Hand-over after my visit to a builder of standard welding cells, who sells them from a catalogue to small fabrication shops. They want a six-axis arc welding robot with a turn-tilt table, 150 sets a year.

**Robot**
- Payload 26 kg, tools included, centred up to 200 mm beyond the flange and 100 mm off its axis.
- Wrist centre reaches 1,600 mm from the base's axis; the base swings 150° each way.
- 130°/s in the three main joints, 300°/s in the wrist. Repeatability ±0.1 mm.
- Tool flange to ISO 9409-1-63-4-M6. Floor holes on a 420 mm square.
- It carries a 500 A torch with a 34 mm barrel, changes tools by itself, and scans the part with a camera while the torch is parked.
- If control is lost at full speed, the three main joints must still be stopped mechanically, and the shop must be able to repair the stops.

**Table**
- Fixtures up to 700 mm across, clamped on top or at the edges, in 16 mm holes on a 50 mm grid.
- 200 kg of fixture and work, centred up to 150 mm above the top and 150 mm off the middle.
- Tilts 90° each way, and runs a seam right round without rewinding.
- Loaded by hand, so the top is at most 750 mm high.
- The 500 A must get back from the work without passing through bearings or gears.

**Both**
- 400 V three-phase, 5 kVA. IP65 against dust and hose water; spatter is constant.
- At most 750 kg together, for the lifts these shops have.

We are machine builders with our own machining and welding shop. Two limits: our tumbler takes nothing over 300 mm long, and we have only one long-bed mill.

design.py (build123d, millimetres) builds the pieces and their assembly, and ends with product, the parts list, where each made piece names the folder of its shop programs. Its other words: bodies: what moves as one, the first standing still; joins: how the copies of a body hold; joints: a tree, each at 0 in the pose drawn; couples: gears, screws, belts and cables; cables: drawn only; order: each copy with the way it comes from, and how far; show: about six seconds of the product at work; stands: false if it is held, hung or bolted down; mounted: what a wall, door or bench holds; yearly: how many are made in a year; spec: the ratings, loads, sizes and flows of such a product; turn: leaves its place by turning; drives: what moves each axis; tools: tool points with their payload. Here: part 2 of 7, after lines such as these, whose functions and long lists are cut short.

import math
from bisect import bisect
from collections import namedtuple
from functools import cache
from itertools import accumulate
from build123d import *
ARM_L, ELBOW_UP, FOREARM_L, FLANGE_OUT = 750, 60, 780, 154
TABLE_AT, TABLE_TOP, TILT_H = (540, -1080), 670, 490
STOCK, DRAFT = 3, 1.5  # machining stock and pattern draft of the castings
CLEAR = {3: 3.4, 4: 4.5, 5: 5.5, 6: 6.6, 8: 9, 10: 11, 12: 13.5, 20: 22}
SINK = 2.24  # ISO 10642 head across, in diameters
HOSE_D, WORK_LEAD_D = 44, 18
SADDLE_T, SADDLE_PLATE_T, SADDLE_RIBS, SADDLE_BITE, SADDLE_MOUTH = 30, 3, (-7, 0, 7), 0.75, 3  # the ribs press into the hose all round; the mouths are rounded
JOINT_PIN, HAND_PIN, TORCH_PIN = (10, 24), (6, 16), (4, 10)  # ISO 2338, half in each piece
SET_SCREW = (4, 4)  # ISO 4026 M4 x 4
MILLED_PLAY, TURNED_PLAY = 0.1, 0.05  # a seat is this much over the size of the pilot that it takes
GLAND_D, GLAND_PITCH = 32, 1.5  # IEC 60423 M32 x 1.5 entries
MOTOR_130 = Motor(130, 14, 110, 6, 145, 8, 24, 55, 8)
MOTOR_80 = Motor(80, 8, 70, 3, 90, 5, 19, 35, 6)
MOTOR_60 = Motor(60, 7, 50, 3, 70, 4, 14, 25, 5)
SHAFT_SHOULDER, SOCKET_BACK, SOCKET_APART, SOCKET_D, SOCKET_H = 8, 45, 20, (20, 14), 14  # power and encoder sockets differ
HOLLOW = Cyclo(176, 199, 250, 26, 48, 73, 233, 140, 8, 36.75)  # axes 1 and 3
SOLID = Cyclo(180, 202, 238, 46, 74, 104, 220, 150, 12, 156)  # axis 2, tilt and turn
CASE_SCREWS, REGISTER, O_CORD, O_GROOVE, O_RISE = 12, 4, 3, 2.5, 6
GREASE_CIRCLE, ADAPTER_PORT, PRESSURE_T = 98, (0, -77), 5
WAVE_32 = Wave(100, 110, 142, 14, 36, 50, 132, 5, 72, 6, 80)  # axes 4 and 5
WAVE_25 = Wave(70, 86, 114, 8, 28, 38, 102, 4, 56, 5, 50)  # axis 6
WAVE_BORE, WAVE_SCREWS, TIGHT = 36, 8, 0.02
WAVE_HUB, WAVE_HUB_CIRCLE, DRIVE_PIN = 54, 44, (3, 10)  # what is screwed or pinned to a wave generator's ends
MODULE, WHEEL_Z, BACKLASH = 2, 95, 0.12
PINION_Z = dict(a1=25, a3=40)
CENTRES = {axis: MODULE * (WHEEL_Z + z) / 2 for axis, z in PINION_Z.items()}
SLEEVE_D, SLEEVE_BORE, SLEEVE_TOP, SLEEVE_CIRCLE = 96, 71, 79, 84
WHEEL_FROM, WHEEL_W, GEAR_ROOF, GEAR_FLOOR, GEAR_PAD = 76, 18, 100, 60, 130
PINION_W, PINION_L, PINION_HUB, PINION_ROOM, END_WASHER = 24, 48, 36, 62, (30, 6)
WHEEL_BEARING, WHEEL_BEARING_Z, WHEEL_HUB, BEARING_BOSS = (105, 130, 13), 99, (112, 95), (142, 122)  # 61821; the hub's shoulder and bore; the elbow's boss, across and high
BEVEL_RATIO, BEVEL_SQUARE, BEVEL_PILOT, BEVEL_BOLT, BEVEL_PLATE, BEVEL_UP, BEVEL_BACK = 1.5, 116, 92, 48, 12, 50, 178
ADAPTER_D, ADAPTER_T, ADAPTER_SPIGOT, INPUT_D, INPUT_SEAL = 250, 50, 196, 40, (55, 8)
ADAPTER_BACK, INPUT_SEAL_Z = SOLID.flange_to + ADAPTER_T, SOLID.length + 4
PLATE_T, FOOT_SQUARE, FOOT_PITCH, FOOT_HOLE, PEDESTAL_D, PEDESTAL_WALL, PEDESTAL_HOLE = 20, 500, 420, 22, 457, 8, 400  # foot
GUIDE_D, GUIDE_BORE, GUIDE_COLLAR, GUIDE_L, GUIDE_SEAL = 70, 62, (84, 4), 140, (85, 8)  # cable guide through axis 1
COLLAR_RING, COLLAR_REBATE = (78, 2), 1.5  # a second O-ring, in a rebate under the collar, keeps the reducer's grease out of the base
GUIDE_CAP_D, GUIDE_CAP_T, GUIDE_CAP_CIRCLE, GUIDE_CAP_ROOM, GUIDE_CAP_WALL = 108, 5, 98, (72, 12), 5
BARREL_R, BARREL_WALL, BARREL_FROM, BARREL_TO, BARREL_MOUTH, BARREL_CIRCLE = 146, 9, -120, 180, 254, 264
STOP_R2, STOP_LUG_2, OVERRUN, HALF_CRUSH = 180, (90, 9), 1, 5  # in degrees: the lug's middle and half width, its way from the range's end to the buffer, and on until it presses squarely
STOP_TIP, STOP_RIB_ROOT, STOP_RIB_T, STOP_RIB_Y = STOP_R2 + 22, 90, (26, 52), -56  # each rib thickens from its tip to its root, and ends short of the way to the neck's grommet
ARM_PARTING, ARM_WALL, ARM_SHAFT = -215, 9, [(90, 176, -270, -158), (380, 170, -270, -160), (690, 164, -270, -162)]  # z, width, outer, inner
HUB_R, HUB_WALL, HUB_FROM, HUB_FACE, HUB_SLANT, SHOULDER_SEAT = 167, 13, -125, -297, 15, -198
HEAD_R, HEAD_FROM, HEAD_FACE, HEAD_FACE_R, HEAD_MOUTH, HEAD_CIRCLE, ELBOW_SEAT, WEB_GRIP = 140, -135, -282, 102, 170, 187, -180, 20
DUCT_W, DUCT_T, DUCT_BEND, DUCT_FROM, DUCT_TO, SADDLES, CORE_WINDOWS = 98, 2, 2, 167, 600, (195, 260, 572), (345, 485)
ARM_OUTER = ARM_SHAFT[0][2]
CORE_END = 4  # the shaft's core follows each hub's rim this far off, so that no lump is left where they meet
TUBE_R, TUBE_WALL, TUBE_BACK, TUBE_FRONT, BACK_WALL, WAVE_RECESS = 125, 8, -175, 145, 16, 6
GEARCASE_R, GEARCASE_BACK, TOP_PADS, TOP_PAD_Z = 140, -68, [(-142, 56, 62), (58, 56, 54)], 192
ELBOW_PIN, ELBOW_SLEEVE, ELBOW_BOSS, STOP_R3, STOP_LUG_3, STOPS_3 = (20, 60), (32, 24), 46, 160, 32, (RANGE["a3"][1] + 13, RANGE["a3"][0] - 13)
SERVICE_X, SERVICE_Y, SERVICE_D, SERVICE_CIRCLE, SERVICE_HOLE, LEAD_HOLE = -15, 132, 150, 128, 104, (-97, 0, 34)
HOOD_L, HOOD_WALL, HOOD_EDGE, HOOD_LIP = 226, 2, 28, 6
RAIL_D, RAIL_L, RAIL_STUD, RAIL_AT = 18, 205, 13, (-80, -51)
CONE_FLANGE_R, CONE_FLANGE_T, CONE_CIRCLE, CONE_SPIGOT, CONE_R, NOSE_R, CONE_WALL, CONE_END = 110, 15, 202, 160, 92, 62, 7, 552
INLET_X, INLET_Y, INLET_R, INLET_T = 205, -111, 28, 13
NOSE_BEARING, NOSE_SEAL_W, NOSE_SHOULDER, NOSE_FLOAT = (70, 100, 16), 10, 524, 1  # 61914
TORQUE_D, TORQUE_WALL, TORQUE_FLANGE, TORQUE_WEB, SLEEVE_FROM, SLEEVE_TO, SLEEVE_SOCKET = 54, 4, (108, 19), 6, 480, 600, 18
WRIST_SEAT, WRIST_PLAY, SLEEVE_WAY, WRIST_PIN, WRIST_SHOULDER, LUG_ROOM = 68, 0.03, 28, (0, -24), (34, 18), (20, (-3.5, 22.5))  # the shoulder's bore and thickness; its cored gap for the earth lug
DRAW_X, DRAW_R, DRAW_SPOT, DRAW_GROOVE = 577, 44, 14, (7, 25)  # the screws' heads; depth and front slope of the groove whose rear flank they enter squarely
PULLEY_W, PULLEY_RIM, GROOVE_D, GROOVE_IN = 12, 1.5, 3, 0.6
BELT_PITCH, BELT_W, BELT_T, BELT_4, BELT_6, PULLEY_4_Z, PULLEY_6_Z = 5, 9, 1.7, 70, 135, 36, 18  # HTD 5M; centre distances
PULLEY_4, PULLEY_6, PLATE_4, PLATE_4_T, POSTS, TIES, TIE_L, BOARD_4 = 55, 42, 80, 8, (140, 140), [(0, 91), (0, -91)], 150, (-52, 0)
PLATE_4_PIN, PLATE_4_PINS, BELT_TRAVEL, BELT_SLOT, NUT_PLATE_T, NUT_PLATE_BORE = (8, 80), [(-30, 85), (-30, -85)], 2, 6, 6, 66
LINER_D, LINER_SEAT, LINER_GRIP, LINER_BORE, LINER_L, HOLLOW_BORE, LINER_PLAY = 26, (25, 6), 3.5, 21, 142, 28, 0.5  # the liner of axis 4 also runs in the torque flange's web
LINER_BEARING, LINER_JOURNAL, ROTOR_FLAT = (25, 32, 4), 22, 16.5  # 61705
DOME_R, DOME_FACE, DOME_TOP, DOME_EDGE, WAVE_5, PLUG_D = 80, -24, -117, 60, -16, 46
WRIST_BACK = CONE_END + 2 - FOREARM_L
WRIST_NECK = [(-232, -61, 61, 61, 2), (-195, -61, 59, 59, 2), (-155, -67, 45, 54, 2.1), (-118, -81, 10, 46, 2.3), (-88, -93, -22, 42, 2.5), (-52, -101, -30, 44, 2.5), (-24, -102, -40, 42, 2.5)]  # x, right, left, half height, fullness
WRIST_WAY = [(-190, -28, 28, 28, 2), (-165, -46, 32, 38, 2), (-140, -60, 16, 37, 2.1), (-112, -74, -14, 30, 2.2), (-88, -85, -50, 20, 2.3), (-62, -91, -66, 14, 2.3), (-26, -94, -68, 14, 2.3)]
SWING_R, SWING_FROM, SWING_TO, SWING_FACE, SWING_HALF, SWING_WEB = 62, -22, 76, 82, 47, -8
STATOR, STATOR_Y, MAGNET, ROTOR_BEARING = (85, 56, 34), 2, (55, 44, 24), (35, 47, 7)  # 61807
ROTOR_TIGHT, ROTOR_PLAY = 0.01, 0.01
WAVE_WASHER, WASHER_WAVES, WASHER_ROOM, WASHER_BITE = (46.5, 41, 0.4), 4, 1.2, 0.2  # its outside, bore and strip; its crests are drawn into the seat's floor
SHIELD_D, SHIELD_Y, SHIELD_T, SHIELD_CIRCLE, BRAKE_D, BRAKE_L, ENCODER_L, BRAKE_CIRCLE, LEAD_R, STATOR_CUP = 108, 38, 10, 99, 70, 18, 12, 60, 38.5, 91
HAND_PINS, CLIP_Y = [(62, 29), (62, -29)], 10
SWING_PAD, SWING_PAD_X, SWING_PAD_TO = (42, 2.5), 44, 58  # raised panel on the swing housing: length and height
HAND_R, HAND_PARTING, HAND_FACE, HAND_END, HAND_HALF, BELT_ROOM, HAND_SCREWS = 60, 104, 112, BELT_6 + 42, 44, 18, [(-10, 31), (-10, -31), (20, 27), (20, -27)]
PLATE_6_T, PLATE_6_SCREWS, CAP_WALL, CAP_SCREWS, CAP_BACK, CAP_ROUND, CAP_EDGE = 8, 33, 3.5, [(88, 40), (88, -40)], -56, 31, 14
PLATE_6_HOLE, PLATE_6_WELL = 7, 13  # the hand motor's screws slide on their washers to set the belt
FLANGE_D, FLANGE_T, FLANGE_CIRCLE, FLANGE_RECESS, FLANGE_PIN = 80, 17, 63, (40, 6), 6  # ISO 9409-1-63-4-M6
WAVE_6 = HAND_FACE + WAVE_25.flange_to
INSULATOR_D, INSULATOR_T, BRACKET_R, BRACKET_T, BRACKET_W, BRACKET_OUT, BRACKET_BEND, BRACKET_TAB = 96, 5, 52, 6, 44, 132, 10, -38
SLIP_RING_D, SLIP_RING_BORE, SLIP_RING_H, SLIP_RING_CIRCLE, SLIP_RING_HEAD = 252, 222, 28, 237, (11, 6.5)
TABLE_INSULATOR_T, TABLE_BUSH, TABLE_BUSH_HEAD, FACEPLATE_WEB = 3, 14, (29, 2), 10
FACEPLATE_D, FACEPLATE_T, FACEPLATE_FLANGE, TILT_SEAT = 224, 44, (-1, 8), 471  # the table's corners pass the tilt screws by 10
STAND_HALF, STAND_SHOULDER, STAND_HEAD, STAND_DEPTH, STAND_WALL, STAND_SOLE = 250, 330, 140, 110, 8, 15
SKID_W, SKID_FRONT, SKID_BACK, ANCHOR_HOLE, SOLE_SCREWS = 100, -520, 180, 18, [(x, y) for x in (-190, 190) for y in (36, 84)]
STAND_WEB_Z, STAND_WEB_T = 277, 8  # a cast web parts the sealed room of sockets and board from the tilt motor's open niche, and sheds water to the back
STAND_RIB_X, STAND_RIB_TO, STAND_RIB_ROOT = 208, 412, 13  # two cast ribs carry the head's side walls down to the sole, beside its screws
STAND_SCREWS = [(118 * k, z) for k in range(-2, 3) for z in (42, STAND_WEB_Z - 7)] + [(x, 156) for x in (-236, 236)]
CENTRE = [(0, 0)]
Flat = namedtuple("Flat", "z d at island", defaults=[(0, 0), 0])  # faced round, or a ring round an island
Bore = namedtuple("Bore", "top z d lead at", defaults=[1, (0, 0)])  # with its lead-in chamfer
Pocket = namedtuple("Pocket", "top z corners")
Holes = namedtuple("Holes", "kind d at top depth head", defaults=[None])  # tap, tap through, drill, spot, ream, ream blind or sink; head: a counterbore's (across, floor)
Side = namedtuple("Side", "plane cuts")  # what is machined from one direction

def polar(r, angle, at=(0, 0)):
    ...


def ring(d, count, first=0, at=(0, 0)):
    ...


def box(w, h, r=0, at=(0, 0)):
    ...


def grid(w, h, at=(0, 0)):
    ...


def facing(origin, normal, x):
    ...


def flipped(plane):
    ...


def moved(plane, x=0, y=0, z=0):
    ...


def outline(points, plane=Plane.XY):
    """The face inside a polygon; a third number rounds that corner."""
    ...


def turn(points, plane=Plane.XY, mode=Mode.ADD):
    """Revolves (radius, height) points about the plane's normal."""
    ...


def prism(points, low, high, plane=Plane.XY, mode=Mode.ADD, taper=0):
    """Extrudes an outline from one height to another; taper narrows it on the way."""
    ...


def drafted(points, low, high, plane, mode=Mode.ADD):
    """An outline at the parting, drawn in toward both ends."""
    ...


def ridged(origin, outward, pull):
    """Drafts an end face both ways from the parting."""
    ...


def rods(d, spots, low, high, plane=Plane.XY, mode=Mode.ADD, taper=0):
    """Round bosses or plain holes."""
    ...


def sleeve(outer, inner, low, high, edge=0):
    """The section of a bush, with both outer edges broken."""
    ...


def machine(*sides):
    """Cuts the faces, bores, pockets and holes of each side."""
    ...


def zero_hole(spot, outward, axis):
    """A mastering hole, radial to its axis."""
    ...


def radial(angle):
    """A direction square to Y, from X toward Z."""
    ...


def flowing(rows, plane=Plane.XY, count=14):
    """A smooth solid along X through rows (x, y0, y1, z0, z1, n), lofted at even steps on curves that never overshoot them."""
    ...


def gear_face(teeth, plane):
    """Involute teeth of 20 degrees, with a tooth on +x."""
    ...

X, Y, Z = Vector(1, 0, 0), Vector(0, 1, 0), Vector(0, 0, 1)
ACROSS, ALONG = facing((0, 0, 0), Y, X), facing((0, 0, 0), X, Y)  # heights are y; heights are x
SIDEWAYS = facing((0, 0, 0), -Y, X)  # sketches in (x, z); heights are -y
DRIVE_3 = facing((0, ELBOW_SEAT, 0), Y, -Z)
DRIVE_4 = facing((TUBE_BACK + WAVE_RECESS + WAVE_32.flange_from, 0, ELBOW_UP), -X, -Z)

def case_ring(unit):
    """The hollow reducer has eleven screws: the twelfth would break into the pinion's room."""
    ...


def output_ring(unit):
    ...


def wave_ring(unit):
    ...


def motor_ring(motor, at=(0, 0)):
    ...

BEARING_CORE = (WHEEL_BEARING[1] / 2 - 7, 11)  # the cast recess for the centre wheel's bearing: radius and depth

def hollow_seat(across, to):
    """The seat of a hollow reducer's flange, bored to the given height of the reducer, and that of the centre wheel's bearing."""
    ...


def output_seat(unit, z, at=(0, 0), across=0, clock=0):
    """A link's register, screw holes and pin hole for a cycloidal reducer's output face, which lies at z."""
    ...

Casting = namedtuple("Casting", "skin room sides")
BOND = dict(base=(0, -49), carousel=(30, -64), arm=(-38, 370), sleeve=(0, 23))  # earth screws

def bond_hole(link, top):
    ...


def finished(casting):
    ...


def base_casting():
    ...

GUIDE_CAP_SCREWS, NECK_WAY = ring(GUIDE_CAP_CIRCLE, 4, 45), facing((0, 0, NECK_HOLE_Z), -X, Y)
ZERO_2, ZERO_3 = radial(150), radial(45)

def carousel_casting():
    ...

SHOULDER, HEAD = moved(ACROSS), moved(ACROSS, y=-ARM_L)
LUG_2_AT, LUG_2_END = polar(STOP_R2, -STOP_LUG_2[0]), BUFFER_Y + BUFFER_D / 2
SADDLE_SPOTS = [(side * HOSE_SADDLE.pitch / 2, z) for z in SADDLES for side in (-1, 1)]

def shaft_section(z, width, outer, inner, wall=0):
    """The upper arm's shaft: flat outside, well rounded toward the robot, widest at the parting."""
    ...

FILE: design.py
@cache
def upper_arm_casting():
    parting, inner, boss = SIDEWAYS.offset(-ARM_PARTING), HUB_R - HUB_WALL, SOLID.output / 2 + 12
    back_2, back_3 = SHOULDER_SEAT - WEB_GRIP, ELBOW_SEAT - WEB_GRIP
    with BuildPart() as skin:
        turn([(0, HUB_FROM), (HUB_R - 2, HUB_FROM), (HUB_R, ARM_PARTING), (HUB_R - 3, -350), (0, -350)], SHOULDER)
        drafted(box(DUCT_W + 10, 60, 0, (0, DUCT_FROM - 30)), -52, 135, parting)  # the duct's foot
        split(bisect_by=facing((0, HUB_FACE, 0), Y + Z * math.tan(math.radians(HUB_SLANT)), X))
        turn([(0, HEAD_FROM + STOCK), (HEAD_R - 2, HEAD_FROM + STOCK), (HEAD_R, ARM_PARTING), (HEAD_R - 3, ARM_PARTING - 26, 30), (HEAD_FACE_R, HEAD_FACE - STOCK), (0, HEAD_FACE - STOCK)], HEAD)
        loft([shaft_section(*row) for row in ARM_SHAFT], ruled=True)
        prism([(-DUCT_W / 2, DUCT_TO + 2, 6), (DUCT_W / 2, DUCT_TO + 2, 6), (DUCT_W / 2 - 8, ARM_L - 70), (-DUCT_W / 2 + 8, ARM_L - 70)], 30, ARM_PARTING - HEAD_FACE - 1, parting, taper=4)
        drafted(box(50, STOP_LUG_3, 5, (STOP_R3 - 13, ARM_L)), ARM_PARTING - HEAD_FROM + 2, 18, parting)  # stop lug of axis 3
        lug = [(r, side * (r * math.tan(math.radians(STOP_LUG_2[1])) + 2), 5) for r, side in ((BARREL_R + 2, 1), (BARREL_R + 2, -1), (STOP_TIP, -1), (STOP_TIP, 1))]
        prism(lug, LUG_2_END - 98, LUG_2_END + STOCK, facing((0, 0, 0), Y, radial(STOP_LUG_2[0])), taper=DRAFT)  # stop lug of axis 2
        turn([(0, -70), (inner + 1, -70), (inner - 2, SHOULDER_SEAT - 4, 10), (boss + 8, SHOULDER_SEAT - 4), (boss, SHOULDER_SEAT + REGISTER + STOCK), (0, SHOULDER_SEAT + REGISTER + STOCK)], SHOULDER, Mode.SUBTRACT)
        turn([(0, -360), (inner, -360), (inner - 4, back_2 + 2, 12), (boss, back_2 + 2), (boss - 6, back_2 - STOCK), (0, back_2 - STOCK)], SHOULDER, Mode.SUBTRACT)
        turn([(0, -100), (HOLLOW.flange / 2 + 6, -100), (HOLLOW.flange / 2 + 3, ELBOW_SEAT - 2, 8), (boss + 6, ELBOW_SEAT - 2), (boss, ELBOW_SEAT + REGISTER + STOCK), (0, ELBOW_SEAT + REGISTER + STOCK)], HEAD, Mode.SUBTRACT)
        prism([(-31, ARM_OUTER, 24), (31, ARM_OUTER, 24), (34, -370), (-34, -370)], 120, DUCT_FROM + 5, mode=Mode.SUBTRACT)  # notch for the hose
    with BuildPart() as room:
        loft([shaft_section(*row, ARM_WALL) for row in ARM_SHAFT[::2]], ruled=True)
        rods(2 * (HUB_R + CORE_END), CENTRE, HUB_FACE, HUB_FROM, SHOULDER, Mode.SUBTRACT)
        turn([(0, HEAD_FROM), (HEAD_R + CORE_END, HEAD_FROM), (HEAD_R + CORE_END, ARM_PARTING - 22, 30), (HEAD_FACE_R + CORE_END, HEAD_FACE), (0, HEAD_FACE)], HEAD, Mode.SUBTRACT)
        for z in CORE_WINDOWS:
            prism(box(54, 100, 26, (0, z)), 30, 95, parting, taper=2)
        turn([(0, back_3 - STOCK), (boss - 6, back_3 - STOCK), (boss, back_3 + 4), (HEAD_R - 11, back_3 + 4, 8), (HEAD_R - 12, ARM_PARTING - 22, 20), (HEAD_FACE_R + 2, HEAD_FACE + 16), (HEAD_MOUTH / 2, HEAD_FACE + 18),
              (HEAD_MOUTH / 2, HEAD_FACE - STOCK - 1), (HEAD_MOUTH / 2 - 2, HEAD_FACE - 45), (0, HEAD_FACE - 45)], HEAD)
    head = (0, -ARM_L)
    return Casting(skin.part, room.part, [
        Side(ACROSS, [Flat(LUG_2_END, 80, LUG_2_AT), Flat(HEAD_FROM, 2 * HEAD_R + 6, head), *output_seat(SOLID, SHOULDER_SEAT, across=2 * boss + 10, clock=180), *output_seat(HOLLOW, ELBOW_SEAT, head, 2 * boss + 10, 90)]),
        Side(SIDEWAYS.offset(-HEAD_FACE), [Flat(HEAD_FACE - back_2, SOLID.output + 12), Flat(0, 2 * HEAD_FACE_R + 14, (0, ARM_L)), Flat(HEAD_FACE - back_3, HEAD_MOUTH - 4, (0, ARM_L)), Holes("tap", 5, ring(HEAD_CIRCLE, 6, 0, (0, ARM_L)), 0, 10),
                                           Holes("tap through", 6, SADDLE_SPOTS, HEAD_FACE - ARM_OUTER + 1, ARM_WALL + 2), Holes("tap through", 10, CENTRE, HEAD_FACE - back_2, WEB_GRIP + 1),
                                           Holes("tap through", 10, [(0, ARM_L)], HEAD_FACE - back_3, WEB_GRIP + 1), Holes("tap through", 4, [BOND["arm"]], HEAD_FACE - ARM_OUTER + 1, ARM_WALL + 2)]),
        zero_hole(ZERO_2 * (HUB_R - 2) + Y * (HUB_FROM - 10), ZERO_2, Y), zero_hole(ZERO_3 * (HEAD_R - 2) + Y * (HEAD_FROM - 8) + Z * ARM_L, ZERO_3, Y)])


FOREARM = moved(ALONG, y=ELBOW_UP)
ELBOW_BACK = facing((TUBE_BACK, 0, ELBOW_UP), -X, -Z)
SERVICE = facing((SERVICE_X, SERVICE_Y, ELBOW_UP), Y, X)
STOP_PINS_3 = [polar(STOP_R3, angle) for angle in STOPS_3]
LOBE = box(BEVEL_SQUARE + 6, BEVEL_SQUARE + 6, 16, (0, -CENTRES["a3"]))
RAIL_SPOT = (ELBOW_UP - RAIL_AT[1], -RAIL_AT[0])
GREASE_3 = facing((0, -75, -CENTRES["a3"] - BEVEL_SQUARE / 2 - 1), -Z, X)  # drain under the pinion
ELBOW_PIN_IN = ELBOW_PIN[1] - ELBOW_SLEEVE[1]
POST_L = PLATE_4 - WAVE_32.flange_from - WAVE_RECESS
PLATE_4_PIN_IN = PLATE_4_PIN[1] - POST_L - PLATE_4_T - 1


@cache
def elbow_casting():
    seat, roof, pad = (ELBOW_SEAT + z for z in (HOLLOW.flange_to, GEAR_ROOF, GEAR_PAD))
    inner, bore, boss, boss_top, ear = TUBE_R - TUBE_WALL, HOLLOW.pilot / 2 - STOCK, BEARING_BOSS[0] / 2, ELBOW_SEAT + BEARING_BOSS[1], ELBOW_BOSS / 2 + 1
    with BuildPart() as skin:
        turn([(0, TUBE_BACK - 2 * STOCK), (TUBE_R, TUBE_BACK - 2 * STOCK), (TUBE_R, TUBE_FRONT - 38, 70), (CONE_FLANGE_R, TUBE_FRONT + 2 * STOCK), (0, TUBE_FRONT + 2 * STOCK)], FOREARM)
        ridged((TUBE_BACK - STOCK - 2.5, 0, 0), -X, Y)
        ridged((TUBE_FRONT + STOCK + 2.5, 0, 0), X, Y)
        turn([(0, seat - STOCK), (GEARCASE_R - 1.5, seat - STOCK), (GEARCASE_R, GEARCASE_BACK), (boss + 3, GEARCASE_BACK), (boss, boss_top), (0, boss_top)], ACROSS)
        prism(LOBE, -pad - STOCK, -seat + STOCK, SIDEWAYS, taper=DRAFT)
        for x, length, half in TOP_PADS:
            drafted(box(length, 50, 0, (x, TOP_PAD_Z + STOCK + 1 - 25)), -half, half, SIDEWAYS)
        for angle in STOPS_3:
            prism([(GEARCASE_R - 15, -ear), (STOP_R3 + ear, -ear, ear - 1), (STOP_R3 + ear, ear, ear - 1), (GEARCASE_R - 15, ear)], 20, -seat + STOCK, facing((0, 0, 0), -Y, radial(angle)), taper=DRAFT)
        drafted(box(34, 24, 3, (TUBE_BACK + 17, RAIL_AT[1])), -4, 13 - RAIL_AT[0], SIDEWAYS)  # ear of the cable rail
        rods(SERVICE_D + 4, CENTRE, -60, STOCK, SERVICE, taper=2)
        turn([(0, seat - 10), (bore + 0.5, seat - 10), (bore - 1, roof - STOCK), (BEARING_CORE[0] + 1, roof - STOCK), (BEARING_CORE[0], roof + BEARING_CORE[1]), (0, roof + BEARING_CORE[1])], ACROSS, Mode.SUBTRACT)
    with BuildPart() as room:
        turn([(0, TUBE_BACK - 52), (WAVE_32.body / 2 - STOCK, TUBE_BACK - 50), (WAVE_32.body / 2 - STOCK, TUBE_BACK + BACK_WALL), (inner, TUBE_BACK + BACK_WALL, 6), (inner, TUBE_FRONT - 42, 8), (CONE_SPIGOT / 2 - STOCK, TUBE_FRONT - 24),
              (CONE_SPIGOT / 2 - STOCK, TUBE_FRONT + 50), (0, TUBE_FRONT + 53)], FOREARM)
        turn([(0, seat - 10), (GEARCASE_R - 9, seat - 10), (GEARCASE_R - 9, seat + 33, 4), (bore + 14, seat + 35, 6), (bore + 12, GEARCASE_BACK - 1, 8),
              (boss + 4, GEARCASE_BACK - 1), (boss + 1, boss_top - 0.5), (0, boss_top - 0.5)], ACROSS, Mode.SUBTRACT)
        rods(ELBOW_BOSS - 4, STOP_PINS_3, -seat - ELBOW_PIN_IN - 12, -seat, SIDEWAYS, Mode.SUBTRACT)
        rods(SERVICE_HOLE + 2, CENTRE, -70, 40, SERVICE, taper=DRAFT)
    a = (CENTRES["a3"], 0)
    return Casting(skin.part, room.part, [
        Side(flipped(DRIVE_3.offset(HOLLOW.flange_to)), hollow_seat(2 * CENTRES["a3"] + BEVEL_SQUARE + 30, GEAR_ROOF)),
        Side(DRIVE_3.offset(GEAR_PAD), [Pocket(4 * STOCK, 0, box(BEVEL_SQUARE + 18, BEVEL_SQUARE + 30, 11, (a[0] + 4, 0))), Bore(0, GEAR_FLOOR - GEAR_PAD, BEVEL_PILOT + MILLED_PLAY, 1, a), Holes("tap", 8, grid(2 * BEVEL_BOLT, 2 * BEVEL_BOLT, a), 0, 16),
                                        Flat(SERVICE_Y - pad, SERVICE_D + 8, (-ELBOW_UP, -SERVICE_X)), Holes("tap", 5, ring(SERVICE_CIRCLE, 6, 0, (-ELBOW_UP, -SERVICE_X)), SERVICE_Y - pad, 10)]),
        Side(ELBOW_BACK, [Flat(0, 2 * TUBE_R + 4), Flat(-HOOD_LIP, 2 * TUBE_R + 70, island=2 * (TUBE_R - HOOD_WALL) - 1), Holes("tap", 8, [RAIL_SPOT], -HOOD_LIP, RAIL_STUD + 1), Bore(0, -WAVE_RECESS, WAVE_32.flange + MILLED_PLAY), Bore(-WAVE_RECESS, -BACK_WALL - 1, WAVE_32.body + 2, 0),
                          Bore(0, -BACK_WALL - 1, LEAD_HOLE[2], 1, LEAD_HOLE[:2]), Holes("tap through", 5, wave_ring(WAVE_32), -WAVE_RECESS, BACK_WALL - WAVE_RECESS + 1), Holes("tap through", 6, grid(*POSTS), 0, BACK_WALL + 1)]),
        Side(FOREARM.offset(TUBE_FRONT), [Flat(0, 2 * CONE_FLANGE_R + 10), Bore(0, -12, CONE_SPIGOT), Holes("tap", 8, ring(CONE_CIRCLE, 8, 22.5), 0, 18)]),
        Side(Plane.XY.offset(TOP_PAD_Z), [*(Pocket(4 * STOCK, 0, box(length + 16, 2 * half + 16, 11, (x, 0))) for x, length, half in TOP_PADS),
                                          Holes("tap", 8, [(x, side * (half - 10)) for x, _, half in TOP_PADS for side in (-1, 1)], 0, 12)]),  # pads for a wire feeder
        Side(GREASE_3, [Holes("spot", 22, CENTRE, 2, 2), Holes("tap through", 10, CENTRE, 0, 15)]),
        Side(SIDEWAYS.offset(-seat), [Holes("ream blind", ELBOW_PIN[0], STOP_PINS_3, 0, ELBOW_PIN_IN)]),
        Side(ELBOW_BACK, [Holes("ream blind", PLATE_4_PIN[0], PLATE_4_PINS, 0, PLATE_4_PIN_IN)]),
        zero_hole(ZERO_3 * (GEARCASE_R - 1.5) + Y * (seat + 6), ZERO_3, Y)])


INLET = facing((INLET_X, INLET_Y, 0), -Y, X)


@cache
def forearm_casting():
    back, front, spigot, seat = TUBE_FRONT - STOCK, TUBE_FRONT + CONE_FLANGE_T, CONE_SPIGOT / 2, NOSE_BEARING[1] / 2 - STOCK
    with BuildPart() as skin:
        turn([(0, back - 8), (spigot + STOCK - 0.5, back - 8), (spigot + STOCK, back), (CONE_FLANGE_R, back), (CONE_FLANGE_R - 0.5, front, 2), (CONE_R, front, 2.5), (NOSE_R, CONE_END + STOCK), (0, CONE_END + STOCK)], ALONG)
        with BuildPart():
            prism([(back, -INLET_R - 1.5), (INLET_X + INLET_R, -INLET_R, INLET_R - 1), (INLET_X + INLET_R, INLET_R, INLET_R - 1), (back, INLET_R + 1.5)], 70, 130, SIDEWAYS)
            split(bisect_by=facing((INLET_X + INLET_R, INLET_Y - STOCK, 0), Y - X * 0.025, Z))
    with BuildPart() as room:
        turn([(0, back - 55), (spigot - 10, back - 55), (spigot - 8, back - 9), (spigot - 8, front - 4, 5), (CONE_R - CONE_WALL, front + 10, 8), (NOSE_R - CONE_WALL + 3.5, NOSE_SHOULDER - 18, 5), (seat - 4, NOSE_SHOULDER - 9),
              (seat - 4, NOSE_SHOULDER + STOCK), (seat, NOSE_SHOULDER + STOCK), (seat, CONE_END + STOCK + 1), (seat - 2, CONE_END + 50), (0, CONE_END + 50)], ALONG)
        prism(box(70, 42, 19, (INLET_X - 14, 0)), 60, -INLET_Y - INLET_T, SIDEWAYS)
    screws = ring(CONE_CIRCLE, 8, 22.5)
    return Casting(skin.part, room.part, [
        Side(flipped(ALONG.offset(TUBE_FRONT)), [Flat(8, CONE_SPIGOT + 12), Flat(0, 2 * CONE_FLANGE_R + 26, island=CONE_SPIGOT - 2 * MILLED_PLAY), Holes("drill", CLEAR[8], screws, 0, CONE_FLANGE_T + 2)]),
        Side(ALONG.offset(CONE_END), [Flat(0, 2 * NOSE_R + 6), Bore(0, NOSE_SHOULDER - NOSE_FLOAT - CONE_END, NOSE_BEARING[1])]),
        Side(INLET, [Flat(0, 140), Holes("tap through", GLAND_D, CENTRE, 0, INLET_T + 1)]),
        zero_hole((CONE_END - 7, 0, -NOSE_R - 0.5), -Z, X)])

def draw_seats(tube):
    """Where the heads of the wrist's four screws bear; the plane's heights run along the forearm from axis 3."""
    ways = [tube.x_dir * x + tube.y_dir * y for x, y in ring(2, 4, 45)]
    return [facing(tube.origin + tube.z_dir * DRAW_X + out * DRAW_R, out + tube.z_dir, out.cross(tube.z_dir)) for out in ways]


DRAW_SEATS = draw_seats(ALONG.offset(-FOREARM_L))
DRAW_GRIP = (DRAW_R - WRIST_SEAT / 2 + DRAW_GROOVE[0] / 2) * 2 ** 0.5


@cache
def wrist_body_casting():
    seat, bore, floor = WAVE_5 - WAVE_32.flange_to, WRIST_SEAT / 2 - STOCK, SLEEVE_TO - FOREARM_L
    rows = lambda table: [(x, y0, y1, -half, half, n) for x, y0, y1, half, n in table]
    with BuildPart() as skin:
        turn([(0, DOME_FACE + 2 * STOCK), (DOME_R, DOME_FACE + 2 * STOCK), (DOME_R, DOME_TOP - STOCK, DOME_EDGE), (0, DOME_TOP - STOCK)], facing((0, 0, 0), Y, X + Z))
        ridged((0, DOME_FACE + STOCK + 1.5, 0), Y, Z)
        ridged((0, DOME_TOP - 2.5, 0), -Y, Z)
        add(flowing(rows(WRIST_NECK)))
        ridged((WRIST_BACK - STOCK - 1, 0, 0), -X, Z)
    with BuildPart() as room:
        turn([(0, 22), (WAVE_32.flange / 2 - STOCK, 20), (WAVE_32.flange / 2 - STOCK, seat + STOCK), (WAVE_32.body / 2 - 2, seat + STOCK), (WAVE_32.body / 2 - 2, seat - 20), (62, seat - 24, 4), (56, DOME_TOP + 9, 30), (0, DOME_TOP + 8)], facing((0, 0, 0), Y, X + Z))
        turn([(0, WRIST_BACK - 48), (bore, WRIST_BACK - 46), (bore, floor - STOCK), (0, floor - STOCK)], ALONG)
        add(flowing(rows(WRIST_WAY)))
        turn(sleeve(2 * NOSE_R, WRIST_SHOULDER[0], floor - STOCK, floor + WRIST_SHOULDER[1]), ALONG, Mode.SUBTRACT)
        rods(LUG_ROOM[0], [LUG_ROOM[1]], floor - STOCK - 2, floor + WRIST_SHOULDER[1] + 2, ALONG)
    return Casting(skin.part, room.part, [
        Side(ACROSS.offset(DOME_FACE), [Flat(0, 2 * DOME_R + 6), Bore(0, seat - DOME_FACE, WAVE_32.flange + MILLED_PLAY), Bore(seat - DOME_FACE, seat - DOME_FACE - 17, WAVE_32.body + 2, 0), Holes("tap", 5, wave_ring(WAVE_32), seat - DOME_FACE, 14.5)]),
        Side(flipped(ALONG.offset(WRIST_BACK)), [Flat(0, 130), Bore(0, WRIST_BACK - floor, WRIST_SEAT)]),
        Side(SIDEWAYS.offset(-DOME_TOP), [Flat(0, PLUG_D + 38), Bore(0, -12, GLAND_D)]),
        *(Side(plane, [Bore(32, 0, DRAW_SPOT, 0), Holes("drill", CLEAR[8], CENTRE, 0, DRAW_GRIP + 1)]) for plane in DRAW_SEATS),
        Side(flipped(ALONG.offset(floor)), [Holes("ream blind", JOINT_PIN[0], [(WRIST_PIN[0], -WRIST_PIN[1])], 0, JOINT_PIN[1] / 2 + 1)]),
        zero_hole((WRIST_BACK + 7, 0, 2 - NOSE_R), -Z, X), zero_hole((0, DOME_FACE - 8, -DOME_R), -Z, Y)])


def swing_outline(less=0):
    """Round about axis 5, and flat toward the hand."""
    r, face = SWING_R - less, SWING_FACE + STOCK + 1.5 - less
    lean = math.atan2(SWING_R - SWING_HALF, SWING_FACE)
    back = r * (1 + math.sin(lean)) / math.cos(lean)
    return [(face, -(r - face * math.sin(lean)) / math.cos(lean), 6), (face, (r - face * math.sin(lean)) / math.cos(lean), 6), (-r, back, r - 0.01), (-r, -back, r - 0.01)]


@cache
def swing_casting():
    parting, stator = SWING_FROM + 6, STATOR[0] / 2 - STOCK
    with BuildPart() as skin:
        turn([(0, SWING_FROM - STOCK), (DOME_R - 0.3, SWING_FROM - STOCK), (DOME_R, parting), (DOME_R - 0.3, parting + 8, 6), (SWING_R - 2, parting + 26), (0, parting + 26)], ACROSS)
        drafted(swing_outline(-1), SWING_FROM - STOCK - parting, SWING_TO + STOCK - parting, ACROSS.offset(parting))
        flank = facing((0, parting, 0), Y, X * SWING_FACE - Z * (SWING_R - SWING_HALF))
        prism(box(SWING_PAD[0], 12, 2, (SWING_PAD_X - 11, 5 - SWING_R - SWING_PAD[1])), 0, SWING_PAD_TO - parting, flank, taper=DRAFT)
        turn([(0, SWING_WEB + STOCK), (stator - 2, SWING_WEB + STOCK, 4), (stator, SHIELD_Y + STOCK), (SHIELD_D / 2 - STOCK - 1, SHIELD_Y + STOCK), (SHIELD_D / 2 - STOCK + 0.5, SWING_TO + 10), (0, SWING_TO + 10)], ACROSS, Mode.SUBTRACT)
    return Casting(skin.part, None, [
        Side(SIDEWAYS.offset(-SWING_FROM), [Flat(0, 2 * SWING_FACE + 50), Bore(0, SWING_FROM - WAVE_5, WAVE_32.output + MILLED_PLAY), Bore(SWING_FROM - WAVE_5, SWING_FROM - SWING_WEB - 5, 56, 0),
                                            Holes("drill", CLEAR[6], output_ring(WAVE_32), SWING_FROM - WAVE_5, SWING_WEB - WAVE_5 + 2)]),
        Side(ACROSS.offset(SWING_TO), [Flat(0, 2 * SWING_FACE + 50), Bore(0, SHIELD_Y - SWING_TO, SHIELD_D + MILLED_PLAY), Bore(SHIELD_Y - SWING_TO, STATOR_Y - 1 - SWING_TO, STATOR_CUP + TURNED_PLAY, 0.5), Bore(STATOR_Y - 1 - SWING_TO, SWING_WEB - SWING_TO, STATOR[0] - 2, 0),
                                       Holes("tap", 4, ring(SHIELD_CIRCLE, 4, 45), SHIELD_Y - SWING_TO, 10)]),
        Side(ALONG.offset(SWING_FACE), [Flat(0, 170, (27, 0)), Holes("tap", 6, HAND_SCREWS, 0, 14), Holes("ream", 6, HAND_PINS, 0, 9)]),
        zero_hole((0, parting, -DOME_R), -Z, Y)])


PLATE_6_SPOTS = [(BELT_6, side * PLATE_6_SCREWS) for side in (-1, 1)]


@cache
def hand_casting():
    back, front = SWING_FACE - STOCK, HAND_FACE + STOCK
    with BuildPart() as skin:
        turn([(0, back), (SWING_HALF + 2, back), (HAND_R, HAND_PARTING - 4), (HAND_R + 0.2, HAND_PARTING), (HAND_R - 0.2, front), (0, front)], ALONG)
        prism([(0, -SWING_HALF - 1), (SWING_TO, -SWING_HALF - 1), (HAND_END, -HAND_HALF, CAP_EDGE), (HAND_END, HAND_HALF, CAP_EDGE), (SWING_TO, SWING_HALF + 1), (0, SWING_HALF + 1)], HAND_PARTING, back, ALONG, taper=DRAFT)
        for side in (-1, 1):  # pads for cable clips
            drafted(box(28, 30, 4, (CLIP_Y, side * (HAND_R - 9))), back - HAND_PARTING, front - HAND_PARTING, ALONG.offset(HAND_PARTING))
    floor = WAVE_6 - WAVE_25.length - 0.5 - HAND_FACE
    return Casting(skin.part, None, [
        Side(flipped(ALONG.offset(SWING_FACE)), [Pocket(4 * STOCK, 0, box(HAND_END + 80, 150, 11, (HAND_END / 2 - 28, 0))), Pocket(0, -BELT_ROOM, box(BELT_6 + 38, 38, 18.9, (BELT_6 / 2, 0))), Holes("ream", 6, HAND_PINS, 0, 9)]),
        Side(ALONG.offset(HAND_FACE), [Flat(0, 2 * HAND_R + 26), Bore(0, floor, WAVE_25.body + MILLED_PLAY, 0.5), Bore(floor, floor - 4, 38, 0), Holes("tap", 4, wave_ring(WAVE_25), 0, 12),
                                       Holes("drill", CLEAR[6], HAND_SCREWS, floor, HAND_FACE + floor - SWING_FACE + 1, (11, floor - 6.5)),
                                       *(Holes("drill", d, spots, HAND_PARTING - HAND_FACE + 1, HAND_PARTING - SWING_FACE + 2, (well, HAND_PARTING - HAND_FACE - 6)) for d, well, spots in ((PLATE_6_HOLE, PLATE_6_WELL, PLATE_6_SPOTS), (CLEAR[5], CLEAR[5] + 4, CAP_SCREWS)))]),
        *(Side(facing((HAND_PARTING - 10, CLIP_Y, side * (HAND_R + 7)), Z * side, X), [Holes("tap", 6, CENTRE, 0, 9)]) for side in (-1, 1)),
        zero_hole((HAND_FACE - 5, -HAND_R, 0), -Y, X)])


def cap_body(less):
    """The wrist cover's skin or room: D-shaped on the swing housing, a rounded slab at its far end, open toward the hand."""
    front, half, corner = SWING_FACE + 12, HAND_HALF - less, CAP_ROUND - less
    top = [(front, -half), (front, half), (CAP_BACK + less, half, corner), (CAP_BACK + less, -half, corner)]
    (x, near, _), _, (back, wide, r), _ = swing_outline(less)
    near += (front - x) * (wide + near) / (x - back)
    foot = [(front, near), (front, -near), (back, wide, r - 2), (back, -wide, r - 2)]
    with BuildPart() as piece:
        loft([outline(foot, ACROSS.offset(SWING_TO - STOCK)), outline(top, ACROSS.offset(HAND_END - less))], ruled=True)
        fillet([e for e in piece.faces().sort_by(Axis.Y)[-1].edges() if e.center().X < front - 1], CAP_EDGE - less)
        split(bisect_by=facing((SWING_FACE + STOCK + 1 + less, SWING_TO, 0), -X - Y * 0.022, Z))
    return piece.part


@cache
def cover_casting():
    with BuildPart() as room:
        add(cap_body(CAP_WALL))
        extrude(room.faces().sort_by(Axis.Y)[0], 20, taper=2)
        rods(12, CAP_SCREWS, SWING_FACE + STOCK, SWING_FACE - 18, ALONG, Mode.SUBTRACT)
    return Casting(cap_body(0), room.part, [
        Side(SIDEWAYS.offset(-SWING_TO), [Flat(0, 2 * SWING_FACE + 50)]),
        Side(ALONG.offset(SWING_FACE), [Flat(0, 190, (BELT_6, 0)), Holes("tap", 5, CAP_SCREWS, 0, 11)])])


STAND_FRONT = TILT_SEAT + ADAPTER_BACK
STAND_RIB = [(STAND_RIB_X, PLATE_T), (STAND_RIB_X, STAND_WEB_Z), (STAND_HEAD - STAND_WALL / 2, STAND_RIB_TO), (STAND_HEAD, TILT_H)]
STAND_CROTCH = tuple(low + 0.55 * (high - low) for low, high in zip(*STAND_RIB[1:3]))  # here the wedge between rib and shoulder ends blunt


def stand_outline(less=0, low=PLATE_T - 2 * STOCK + 0.5):
    half, head, top = STAND_HALF - less, STAND_HEAD - less, TILT_H + STAND_HEAD - less
    return [(-half, low, 8), (half, low, 8), (half, STAND_SHOULDER - less / 2, 70 - less), (head, STAND_SHOULDER + 70 - less / 2, 50 + less), (head, top, head - 1),
            (-head, top, head - 1), (-head, STAND_SHOULDER + 70 - less / 2, 50 + less), (-half, STAND_SHOULDER - less / 2, 70 - less)]


@cache
def stand_casting():
    back, front, head = -STAND_DEPTH - STOCK, -6, moved(SIDEWAYS, y=TILT_H)
    with BuildPart() as skin:
        prism(stand_outline(), back, front, SIDEWAYS, taper=DRAFT)
        fillet(skin.faces().sort_by(Axis.Y)[0].edges(), 4.5)
        rods(ADAPTER_D + 8, CENTRE, -20, STOCK, head, taper=3)
    with BuildPart() as room:
        drafted(stand_outline(STAND_WALL, PLATE_T + STAND_SOLE), -25, front - STAND_WALL - back, SIDEWAYS.offset(back))
        rods(2 * STAND_HEAD - 8, CENTRE, front, -24, head, Mode.SUBTRACT, 3)
        rods(20, STAND_SCREWS, front, back, SIDEWAYS, Mode.SUBTRACT)
        prism(box(2 * STAND_HALF, STAND_WEB_T + 4, 0, (0, STAND_WEB_Z)), front, back, SIDEWAYS, Mode.SUBTRACT, 1)
        outer = [*STAND_RIB[:2], (*STAND_CROTCH, 5), polar(30, 60, STAND_CROTCH), STAND_RIB[3]]
        rib = [(x + STAND_RIB_ROOT / 2, z, *r) for x, z, *r in outer] + [(x - STAND_RIB_ROOT / 2, z) for x, z in STAND_RIB[::-1]]
        for side in (-1, 1):
            prism([(side * x, *rest) for x, *rest in rib], front, back, SIDEWAYS, Mode.SUBTRACT, 1)
        rods(ADAPTER_SPIGOT - 2 * STOCK, CENTRE, -30, 25, head, taper=DRAFT)
    return Casting(skin.part, room.part, [
        Side(ACROSS.offset(STAND_DEPTH), [Pocket(4 * STOCK, 0, box(2 * STAND_HALF + 30, TILT_H + STAND_HEAD + 40, 11, (0, -(TILT_H + STAND_HEAD) / 2))), Holes("tap", 5, [(x, -z) for x, z in STAND_SCREWS], 0, 10)]),
        Side(head, [Flat(0, ADAPTER_D + 14), Bore(0, -25, ADAPTER_SPIGOT), Holes("tap through", 10, case_ring(SOLID), 0, 25)]),
        Side(flipped(Plane.XY.offset(PLATE_T)), [Pocket(4 * STOCK, 0, box(2 * STAND_HALF + 30, STAND_DEPTH + 40, 11, (0, -STAND_DEPTH / 2))), Holes("tap through", 12, [(x, -y) for x, y in SOLE_SCREWS], 0, STAND_SOLE + 4)]),
        zero_hole((0, 16, TILT_H + STAND_HEAD - 2.5), Z, Y)])


def make_base():
    return finished(base_casting())


def make_carousel():
    return finished(carousel_casting())


def make_upper_arm():
    return finished(upper_arm_casting())


def make_elbow_housing():
    return finished(elbow_casting())


def make_forearm():
    return finished(forearm_casting())


def make_wrist_body():
    return finished(wrist_body_casting())


def make_swing_housing():
    return finished(swing_casting())


def make_hand_housing():
    return finished(hand_casting())


def make_wrist_cover():
    return finished(cover_casting())


def make_positioner_stand():
    return finished(stand_casting())


# ---- Turned pieces: a section of (radius, height) points, then their holes
Turned = namedtuple("Turned", "section sides", defaults=[()])


def lathed(turned):
    with BuildPart() as piece:
        turn(turned.section)
        machine(*turned.sides)
    return piece.part


def keyway(motor):
    """DIN 6885: width, and how far it reaches from the axis."""
    return motor.key, motor.shaft / 2 + {8: 3.3, 6: 2.8, 5: 2.3}[motor.key]


def cut_keyway(motor, low, high):
    width, reach = keyway(motor)
    prism(box(reach, width, 0, (reach / 2, 0)), low, high, mode=Mode.SUBTRACT)


def adapter_turning():
    """The motor's threads are blind, so that no grease gets past the seal."""
    low, high, floor, r, spigot, seal = SOLID.flange_to, ADAPTER_BACK, SOLID.length + 0.5, ADAPTER_D / 2, ADAPTER_SPIGOT / 2 - MILLED_PLAY, INPUT_SEAL[0] / 2
    pilot, recess, seat = (MOTOR_130.pilot + TURNED_PLAY) / 2, high - MOTOR_130.rise - 1, (SOLID.pilot + TURNED_PLAY) / 2
    return Turned([(seat + 1, low), (r - 1, low), (r, low + 1), (r, high - 1), (r - 1, high), (spigot, high), (spigot, high + 4), (spigot - 1, high + 5), (88, high + 5), (88, high), (pilot + 1, high), (pilot, high - 1), (pilot, recess),
                   (seal + 0.5, recess), (seal, recess - 0.5), (seal, INPUT_SEAL_Z), (seal - 4, INPUT_SEAL_Z), (seal - 4, floor), (seat, floor), (seat, low + 1)],
                  [Side(Plane.XY.offset(high), [Holes("drill", CLEAR[10], case_ring(SOLID), 0, ADAPTER_T), Holes("tap", 8, motor_ring(MOTOR_130), 0, 13), Holes("tap through", 10, [ADAPTER_PORT], 0, high - floor)])])


def wheel_hub():
    """It runs in a bearing in the housing, as the centre gear does in the reducer."""
    low, high, journal, (shoulder, bore) = WHEEL_FROM + WHEEL_W, WHEEL_BEARING_Z + WHEEL_BEARING[2], (WHEEL_BEARING[0] + TIGHT) / 2, WHEEL_HUB
    return [(shoulder / 2, low), (shoulder / 2, WHEEL_BEARING_Z), (journal, WHEEL_BEARING_Z), (journal, high - 1), (journal - 0.5, high), (bore / 2, high), (bore / 2, low)]


def wheel_turning():
    r, high = MODULE * (WHEEL_Z + 2) / 2, WHEEL_FROM + WHEEL_W
    return Turned([(SLEEVE_D / 2 + 0.5, WHEEL_FROM), (r, WHEEL_FROM), (r, high), *wheel_hub(), (SLEEVE_BORE / 2 + 0.5, high), (SLEEVE_BORE / 2 + 0.5, SLEEVE_TOP), (SLEEVE_D / 2, SLEEVE_TOP), (SLEEVE_D / 2, WHEEL_FROM + 0.5)],
                  [Side(Plane.XY.offset(high), [Holes("drill", CLEAR[5], ring(SLEEVE_CIRCLE, 6), 0, high - SLEEVE_TOP, (9, -5))])])


def make_centre_wheel():
    with BuildPart() as piece:
        extrude(gear_face(WHEEL_Z, Plane.XY.offset(WHEEL_FROM)), WHEEL_W, Z)
        turn(wheel_hub())
        rods(SLEEVE_BORE + 1, CENTRE, WHEEL_FROM, WHEEL_FROM + WHEEL_W, mode=Mode.SUBTRACT)
        machine(Side(flipped(Plane.XY.offset(WHEEL_FROM)), [Bore(0, WHEEL_FROM - SLEEVE_TOP, SLEEVE_D, 0.5)]), *wheel_turning().sides)
    return piece.part


PINION_END = -SHAFT_SHOULDER - PINION_L


def pinion_turning(axis):
    r, bore, hub, top = MODULE * (PINION_Z[axis] + 2) / 2, MOTOR_130.shaft / 2, PINION_HUB / 2, -SHAFT_SHOULDER
    return Turned([(bore, PINION_END), (r, PINION_END), (r, PINION_END + PINION_W), (hub, PINION_END + PINION_W), (hub, top - 1), (hub - 1, top), (bore + 0.5, top), (bore, top - 0.5)])


def pinion(axis):
    hub = [(r if r < PINION_HUB / 2 else PINION_HUB / 2, z) for r, z in pinion_turning(axis).section if z != PINION_END + PINION_W]
    with BuildPart() as piece:
        extrude(gear_face(PINION_Z[axis], Plane.XY.offset(PINION_END)), PINION_W, Z)
        rods(PINION_HUB - 2, CENTRE, PINION_END, 0, mode=Mode.SUBTRACT)
        turn(hub)
        cut_keyway(MOTOR_130, PINION_END, 0)
    return piece.part


def make_pinion_1():
    return pinion("a1")


def make_pinion_3():
    return pinion("a3")


def end_washer_turning():
    (d, t), hole, head = END_WASHER, CLEAR[8] / 2, SINK * 8 / 2
    return Turned([(hole, 0), (d / 2, 0), (d / 2, t - 1), (d / 2 - 1, t), (head, t), (hole, t - head + hole)])


def guide_turning():
    r, bore, (collar, thick) = GUIDE_D / 2, GUIDE_BORE / 2, GUIDE_COLLAR
    rim, seat, step = collar / 2 - 0.05, COLLAR_RING[0] / 2, COLLAR_REBATE - thick
    return Turned([(bore + 1.5, -thick), (seat, -thick), (seat, step), (rim, step), (rim, 0), (r, 0), (r, GUIDE_L - thick - 3), (r - 1, GUIDE_L - thick), (bore + 1.5, GUIDE_L - thick), (bore, GUIDE_L - thick - 1.5), (bore, 1.5 - thick)])


def guide_cap_turning():
    """It turns with the carousel over the guide's end, and squeezes the harness's grip."""
    r, (room, roof), bore = GUIDE_CAP_D / 2, GUIDE_CAP_ROOM, HOSE_D / 2
    dome, neck, step, top = room / 2 + GUIDE_CAP_WALL, HOSE_D / 2 + GUIDE_CAP_WALL, roof + GUIDE_CAP_WALL, roof + SADDLE_T
    return Turned([(room / 2 + 0.5, 0), (r, 0), (r, GUIDE_CAP_T - 0.5), (r - 0.5, GUIDE_CAP_T), (dome, GUIDE_CAP_T), (dome, step - 2), (dome - 2, step), (neck, step), (neck, top - 1), (neck - 1, top),
                   (bore + 1, top), (bore, top - 1), (bore, roof), (room / 2, roof), (room / 2, 0.5)], [Side(Plane.XY.offset(GUIDE_CAP_T), [Holes("drill", CLEAR[4], GUIDE_CAP_SCREWS, 0, GUIDE_CAP_T)])])


def rail_turning():
    r = RAIL_D / 2
    return Turned([(0, -RAIL_STUD), (3, -RAIL_STUD), (4, 1 - RAIL_STUD), (4, -3), (3.1, -3), (3.1, 0), (r, 0), (r, RAIL_L - 2), (r - 2, RAIL_L), (0, RAIL_L)], [Side(facing((r, 0, RAIL_L - 14), X, Y), [Holes("drill", 5, CENTRE, 0, RAIL_D)])])


TORQUE_FROM = DRIVE_4.origin.X


def torque_flange_turning():
    (d, t), r, seat, web = TORQUE_FLANGE, TORQUE_D / 2 + 0.1, (WAVE_32.output + TURNED_PLAY) / 2, (LINER_D + LINER_PLAY) / 2
    return Turned([(seat + 0.5, -3), (d / 2, -3), (d / 2, t - 4), (d / 2 - 1, t - 3), (r, t - 3), (r, TORQUE_WEB), (web + 0.5, TORQUE_WEB), (web, TORQUE_WEB - 0.5), (web, 1), (web + 1, 0), (seat, 0), (seat, -2.5)],
                  [Side(Plane.XY.offset(t - 3), [Holes("drill", CLEAR[6], output_ring(WAVE_32), 0, t - 3, (10.5, -7))])])


def make_torque_tube():
    with BuildPart() as piece:
        turn(sleeve(TORQUE_D, TORQUE_D - 2 * TORQUE_WALL, 0, SLEEVE_FROM + SLEEVE_SOCKET - TORQUE_FROM - TORQUE_WEB))
    return piece.part


def nose_sleeve_turning():
    """The bearing's seat, the seal's track, the wrist's pilot and the end face are ground."""
    r, socket, bore, end = NOSE_BEARING[0] / 2, TORQUE_D / 2 + 0.1, TORQUE_D / 2 - TORQUE_WALL, SLEEVE_TO - SLEEVE_FROM
    shoulder, seat, track = NOSE_SHOULDER - SLEEVE_FROM, r + TIGHT / 2, r - TIGHT
    step, wrist, way = CONE_END + 1 - SLEEVE_FROM, (WRIST_SEAT - WRIST_PLAY) / 2, SLEEVE_WAY / 2
    return Turned([(socket, 0), (r - 2, 0), (r - 2, shoulder - 12), (r + 4, shoulder - 6), (r + 4, shoulder), (seat, shoulder), (seat, shoulder + NOSE_BEARING[2]), (track, shoulder + NOSE_BEARING[2]), (track, step - 3), (r - 0.75, step), (wrist, step),
                   (wrist, end - 2), (wrist - 1, end), (way + 1.5, end), (way, end - 1.5), (way, shoulder + 20), (bore, shoulder), (bore, SLEEVE_SOCKET), (socket, SLEEVE_SOCKET)],
                  [*(Side(plane, [Holes("tap", 8, CENTRE, -DRAW_GRIP, 13)]) for plane in draw_seats(Plane.XY.offset(-SLEEVE_FROM))),
                   Side(Plane.XY.offset(end), [bond_hole("sleeve", 0), Holes("ream blind", JOINT_PIN[0], [WRIST_PIN], 0, JOINT_PIN[1] / 2)])])


def draw_groove():
    """The section of the sleeve's V-groove, from its front edge back."""
    (deep, slope), r = DRAW_GROOVE, WRIST_SEAT / 2
    bottom = DRAW_X - SLEEVE_FROM - DRAW_R + r
    return [(r, bottom + deep / math.tan(math.radians(slope))), (r - deep, bottom), (r, bottom - deep)]


def pulley_r(teeth):
    """HTD 5M: the pitch line lies 0.57 over the tips."""
    return teeth * BELT_PITCH / (2 * math.pi) - 0.57


SET_SIDE = facing((0, 0, PULLEY_W / 2), -X, Z)


def pulley_turning(teeth, motor):
    """Teeth from height 0 up, a rim under them, and a set screw opposite the key. The two rims of a drive guide its belt from both sides."""
    r, bore = pulley_r(teeth), (motor.shaft + TURNED_PLAY) / 2
    return Turned([(bore, 0.5 - PULLEY_RIM), (bore + 0.5, -PULLEY_RIM), (r + 2.5, -PULLEY_RIM), (r + 2.5, 0), (r, 0), (r, PULLEY_W), (bore + 0.5, PULLEY_W), (bore, PULLEY_W - 0.5)],
                  [Side(SET_SIDE, [Holes("tap through", SET_SCREW[0], CENTRE, r, r - bore + 1)])])


HUB_SCREWS, DRIVE_PINS, HUB_SEAT = ring(WAVE_HUB_CIRCLE, 4), ring(WAVE_HUB_CIRCLE, 2), PULLEY_W - 4


def input_pulley_turning():
    r, seat, bore, end = pulley_r(PULLEY_4_Z), (WAVE_BORE - TURNED_PLAY) / 2, HOLLOW_BORE / 2, WAVE_32.length - PULLEY_4
    return Turned([(bore, end - 10), (seat - 0.6, end - 10), (seat, end - 9), (seat, end), (WAVE_HUB / 2, end), (WAVE_HUB / 2, -PULLEY_RIM), (r + 2.5, -PULLEY_RIM), (r + 2.5, 0), (r, 0), (r, PULLEY_W), (bore, PULLEY_W)],
                  [Side(Plane.XY, [Holes("drill", CLEAR[3], HUB_SCREWS, PULLEY_W, PULLEY_W - end, (6, HUB_SEAT))])])


def pulley(turned, teeth, motor=None):
    with BuildPart() as piece:
        turn(turned.section)
        with BuildSketch() as grooves:  # round-bottomed grooves
            with PolarLocations(pulley_r(teeth) - GROOVE_IN + 1, teeth):
                SlotCenterToCenter(2, GROOVE_D)
        extrude(grooves.sketch, PULLEY_W, mode=Mode.SUBTRACT)
        machine(*turned.sides)
        if motor:
            cut_keyway(motor, -PULLEY_RIM, PULLEY_W)
    return piece.part


def make_input_pulley():
    return pulley(input_pulley_turning(), PULLEY_4_Z)


def make_large_pulley():
    return pulley(pulley_turning(PULLEY_4_Z, MOTOR_80), PULLEY_4_Z, MOTOR_80)


def make_small_pulley():
    return pulley(pulley_turning(PULLEY_6_Z, MOTOR_60), PULLEY_6_Z, MOTOR_60)


def liner_turning():
    r, bore, seat, high = LINER_D / 2, LINER_BORE / 2, LINER_SEAT[0] / 2 + 0.04, LINER_SEAT[1]
    journal = (LINER_BEARING[0] - TURNED_PLAY) / 2
    return Turned([(bore + 1, -LINER_L), (journal - 0.4, -LINER_L), (journal, 1 - LINER_L), (journal, LINER_JOURNAL - LINER_L), (r, LINER_JOURNAL - LINER_L), (r, 0),
                   (seat, 0), (seat, high - 1), (seat - 0.4, high), (bore + 1, high), (bore, high - 1), (bore, 1 - LINER_L)])


MAGNET_Y = STATOR_Y + (STATOR[2] - MAGNET[2]) / 2
BRAKE_Y = SHIELD_Y + SHIELD_T
ENCODER_Y = BRAKE_Y + BRAKE_L


ROTOR_FROM = WAVE_5 - 4
ROTOR_END = ROTOR_FROM - 30


def rotor_shaft_turning():
    """Two pins drive the wave generator; the magnet ring is bonded on, a flat drives brake hub and code ring, and a bearing in the end carries the cable liner."""
    seat, bore, magnet, start, end = (WAVE_BORE - TURNED_PLAY) / 2, HOLLOW_BORE / 2, (MAGNET[1] - TURNED_PLAY) / 2, ROTOR_FROM, ENCODER_Y + ENCODER_L - 4
    journal, tail, past = (ROTOR_BEARING[0] + ROTOR_TIGHT) / 2, (ROTOR_BEARING[0] - TURNED_PLAY) / 2, SHIELD_Y + ROTOR_BEARING[2]
    race, floor = (LINER_BEARING[1] - TIGHT) / 2, ROTOR_END + LINER_BEARING[2]
    return Turned([(bore, floor), (race, floor), (race, ROTOR_END + 0.3), (race + 0.3, ROTOR_END), (seat - 0.6, ROTOR_END), (seat, ROTOR_END + 1), (seat, start), (WAVE_HUB / 2, start),
                   (WAVE_HUB / 2, start + 9), (25, start + 11), (25, MAGNET_Y), (magnet, MAGNET_Y), (magnet, MAGNET_Y + MAGNET[2]),
                   (19, MAGNET_Y + MAGNET[2]), (19, SHIELD_Y), (journal, SHIELD_Y), (journal, past), (tail, past), (tail, end - 1.5), (tail - 0.5, end), (bore, end)],
                  [Side(flipped(Plane.XY.offset(start)), [Holes("ream blind", DRIVE_PIN[0], DRIVE_PINS, 0, DRIVE_PIN[1] - 4)]),
                   Side(facing((0, ROTOR_FLAT, BRAKE_Y), Y, Z), [Pocket(2, 0, box(40, 32, 5.5, (20, 0)))])])

def shield_turning():
    """The stator is bonded into its cup, so that four screws free the whole motor and bare the reducer's screws."""
    r, seat, high, floor = SHIELD_D / 2 - 0.2, (ROTOR_BEARING[1] + ROTOR_PLAY) / 2, SHIELD_T, ROTOR_BEARING[2] + WASHER_ROOM
    cup, stator, low = STATOR_CUP / 2 - 0.01, STATOR[0] / 2 + 0.03, STATOR_Y - SHIELD_Y
    return Turned([(seat + 0.5, 0), (stator - 1, 0), (stator - 1, low + STATOR[2]), (stator, low + STATOR[2]), (stator, low + 0.5), (stator + 0.5, low), (cup - 0.5, low), (cup, low + 1), (cup, 0),
                   (r - 0.5, 0), (r, 0.5), (r, high), (seat - 2, high), (seat - 2, floor), (seat, floor), (seat, 0.5)],
                  [Side(Plane.XY.offset(high), [Holes("drill", CLEAR[4], ring(SHIELD_CIRCLE, 4, 45), 0, high), Holes("tap through", 4, ring(BRAKE_CIRCLE, 3), 0, high), Holes("drill", 7, [(-LEAD_R, 0)], 0, high + 2)])])


FLANGE_FACE = FLANGE_OUT - WAVE_6
TOOL_SCREWS, TOOL_PIN = ring(FLANGE_CIRCLE, 4, 45), [(FLANGE_CIRCLE / 2, 0)]


def tool_flange_turning():
    r, seat, (recess, deep), low = FLANGE_D / 2, (WAVE_25.output + TURNED_PLAY) / 2, FLANGE_RECESS, FLANGE_FACE - FLANGE_T
    return Turned([(seat + 0.5, low), (r - 0.5, low), (r, low + 0.5), (r, FLANGE_FACE - 1), (r - 1, FLANGE_FACE), (recess / 2 + 0.5, FLANGE_FACE), (recess / 2, FLANGE_FACE - 0.5), (recess / 2, FLANGE_FACE - deep), (10, FLANGE_FACE - deep), (10, 0), (seat, 0), (seat, low + 0.5)],
                  [Side(Plane.XY.offset(FLANGE_FACE), [Holes("drill", CLEAR[5], output_ring(WAVE_25), 0, FLANGE_FACE, (9, -6)), Holes("tap through", 6, TOOL_SCREWS, 0, FLANGE_FACE), Holes("ream", FLANGE_PIN, TOOL_PIN, 0, 8)]),
                   zero_hole((0, -r, FLANGE_FACE / 2), -Y, Z)])


def insulator_turning():
    r, spigot, top = INSULATOR_D / 2, FLANGE_RECESS[0] / 2 - 0.03, INSULATOR_T + BRACKET_T + 4
    return Turned([(12, -5), (spigot - 0.5, -5), (spigot, -4.5), (spigot, 0), (r, 0), (r, INSULATOR_T), (spigot, INSULATOR_T), (spigot, top - 0.5), (spigot - 0.5, top), (12, top)],
                  [Side(Plane.XY.offset(INSULATOR_T), [Holes("drill", CLEAR[6], TOOL_SCREWS, 0, INSULATOR_T), Holes("drill", FLANGE_PIN + 0.2, TOOL_PIN, 0, INSULATOR_T)])])


SLIP_RING_SCREWS, BRUSH_GUARD_SCREWS, BUSH_SEAT = ring(SLIP_RING_CIRCLE, 4, 45), ring(SLIP_RING_CIRCLE, 4), TABLE_INSULATOR_T + FACEPLATE_WEB
SLIP_RING_FROM = FACEPLATE_FLANGE[0] - SLIP_RING_H
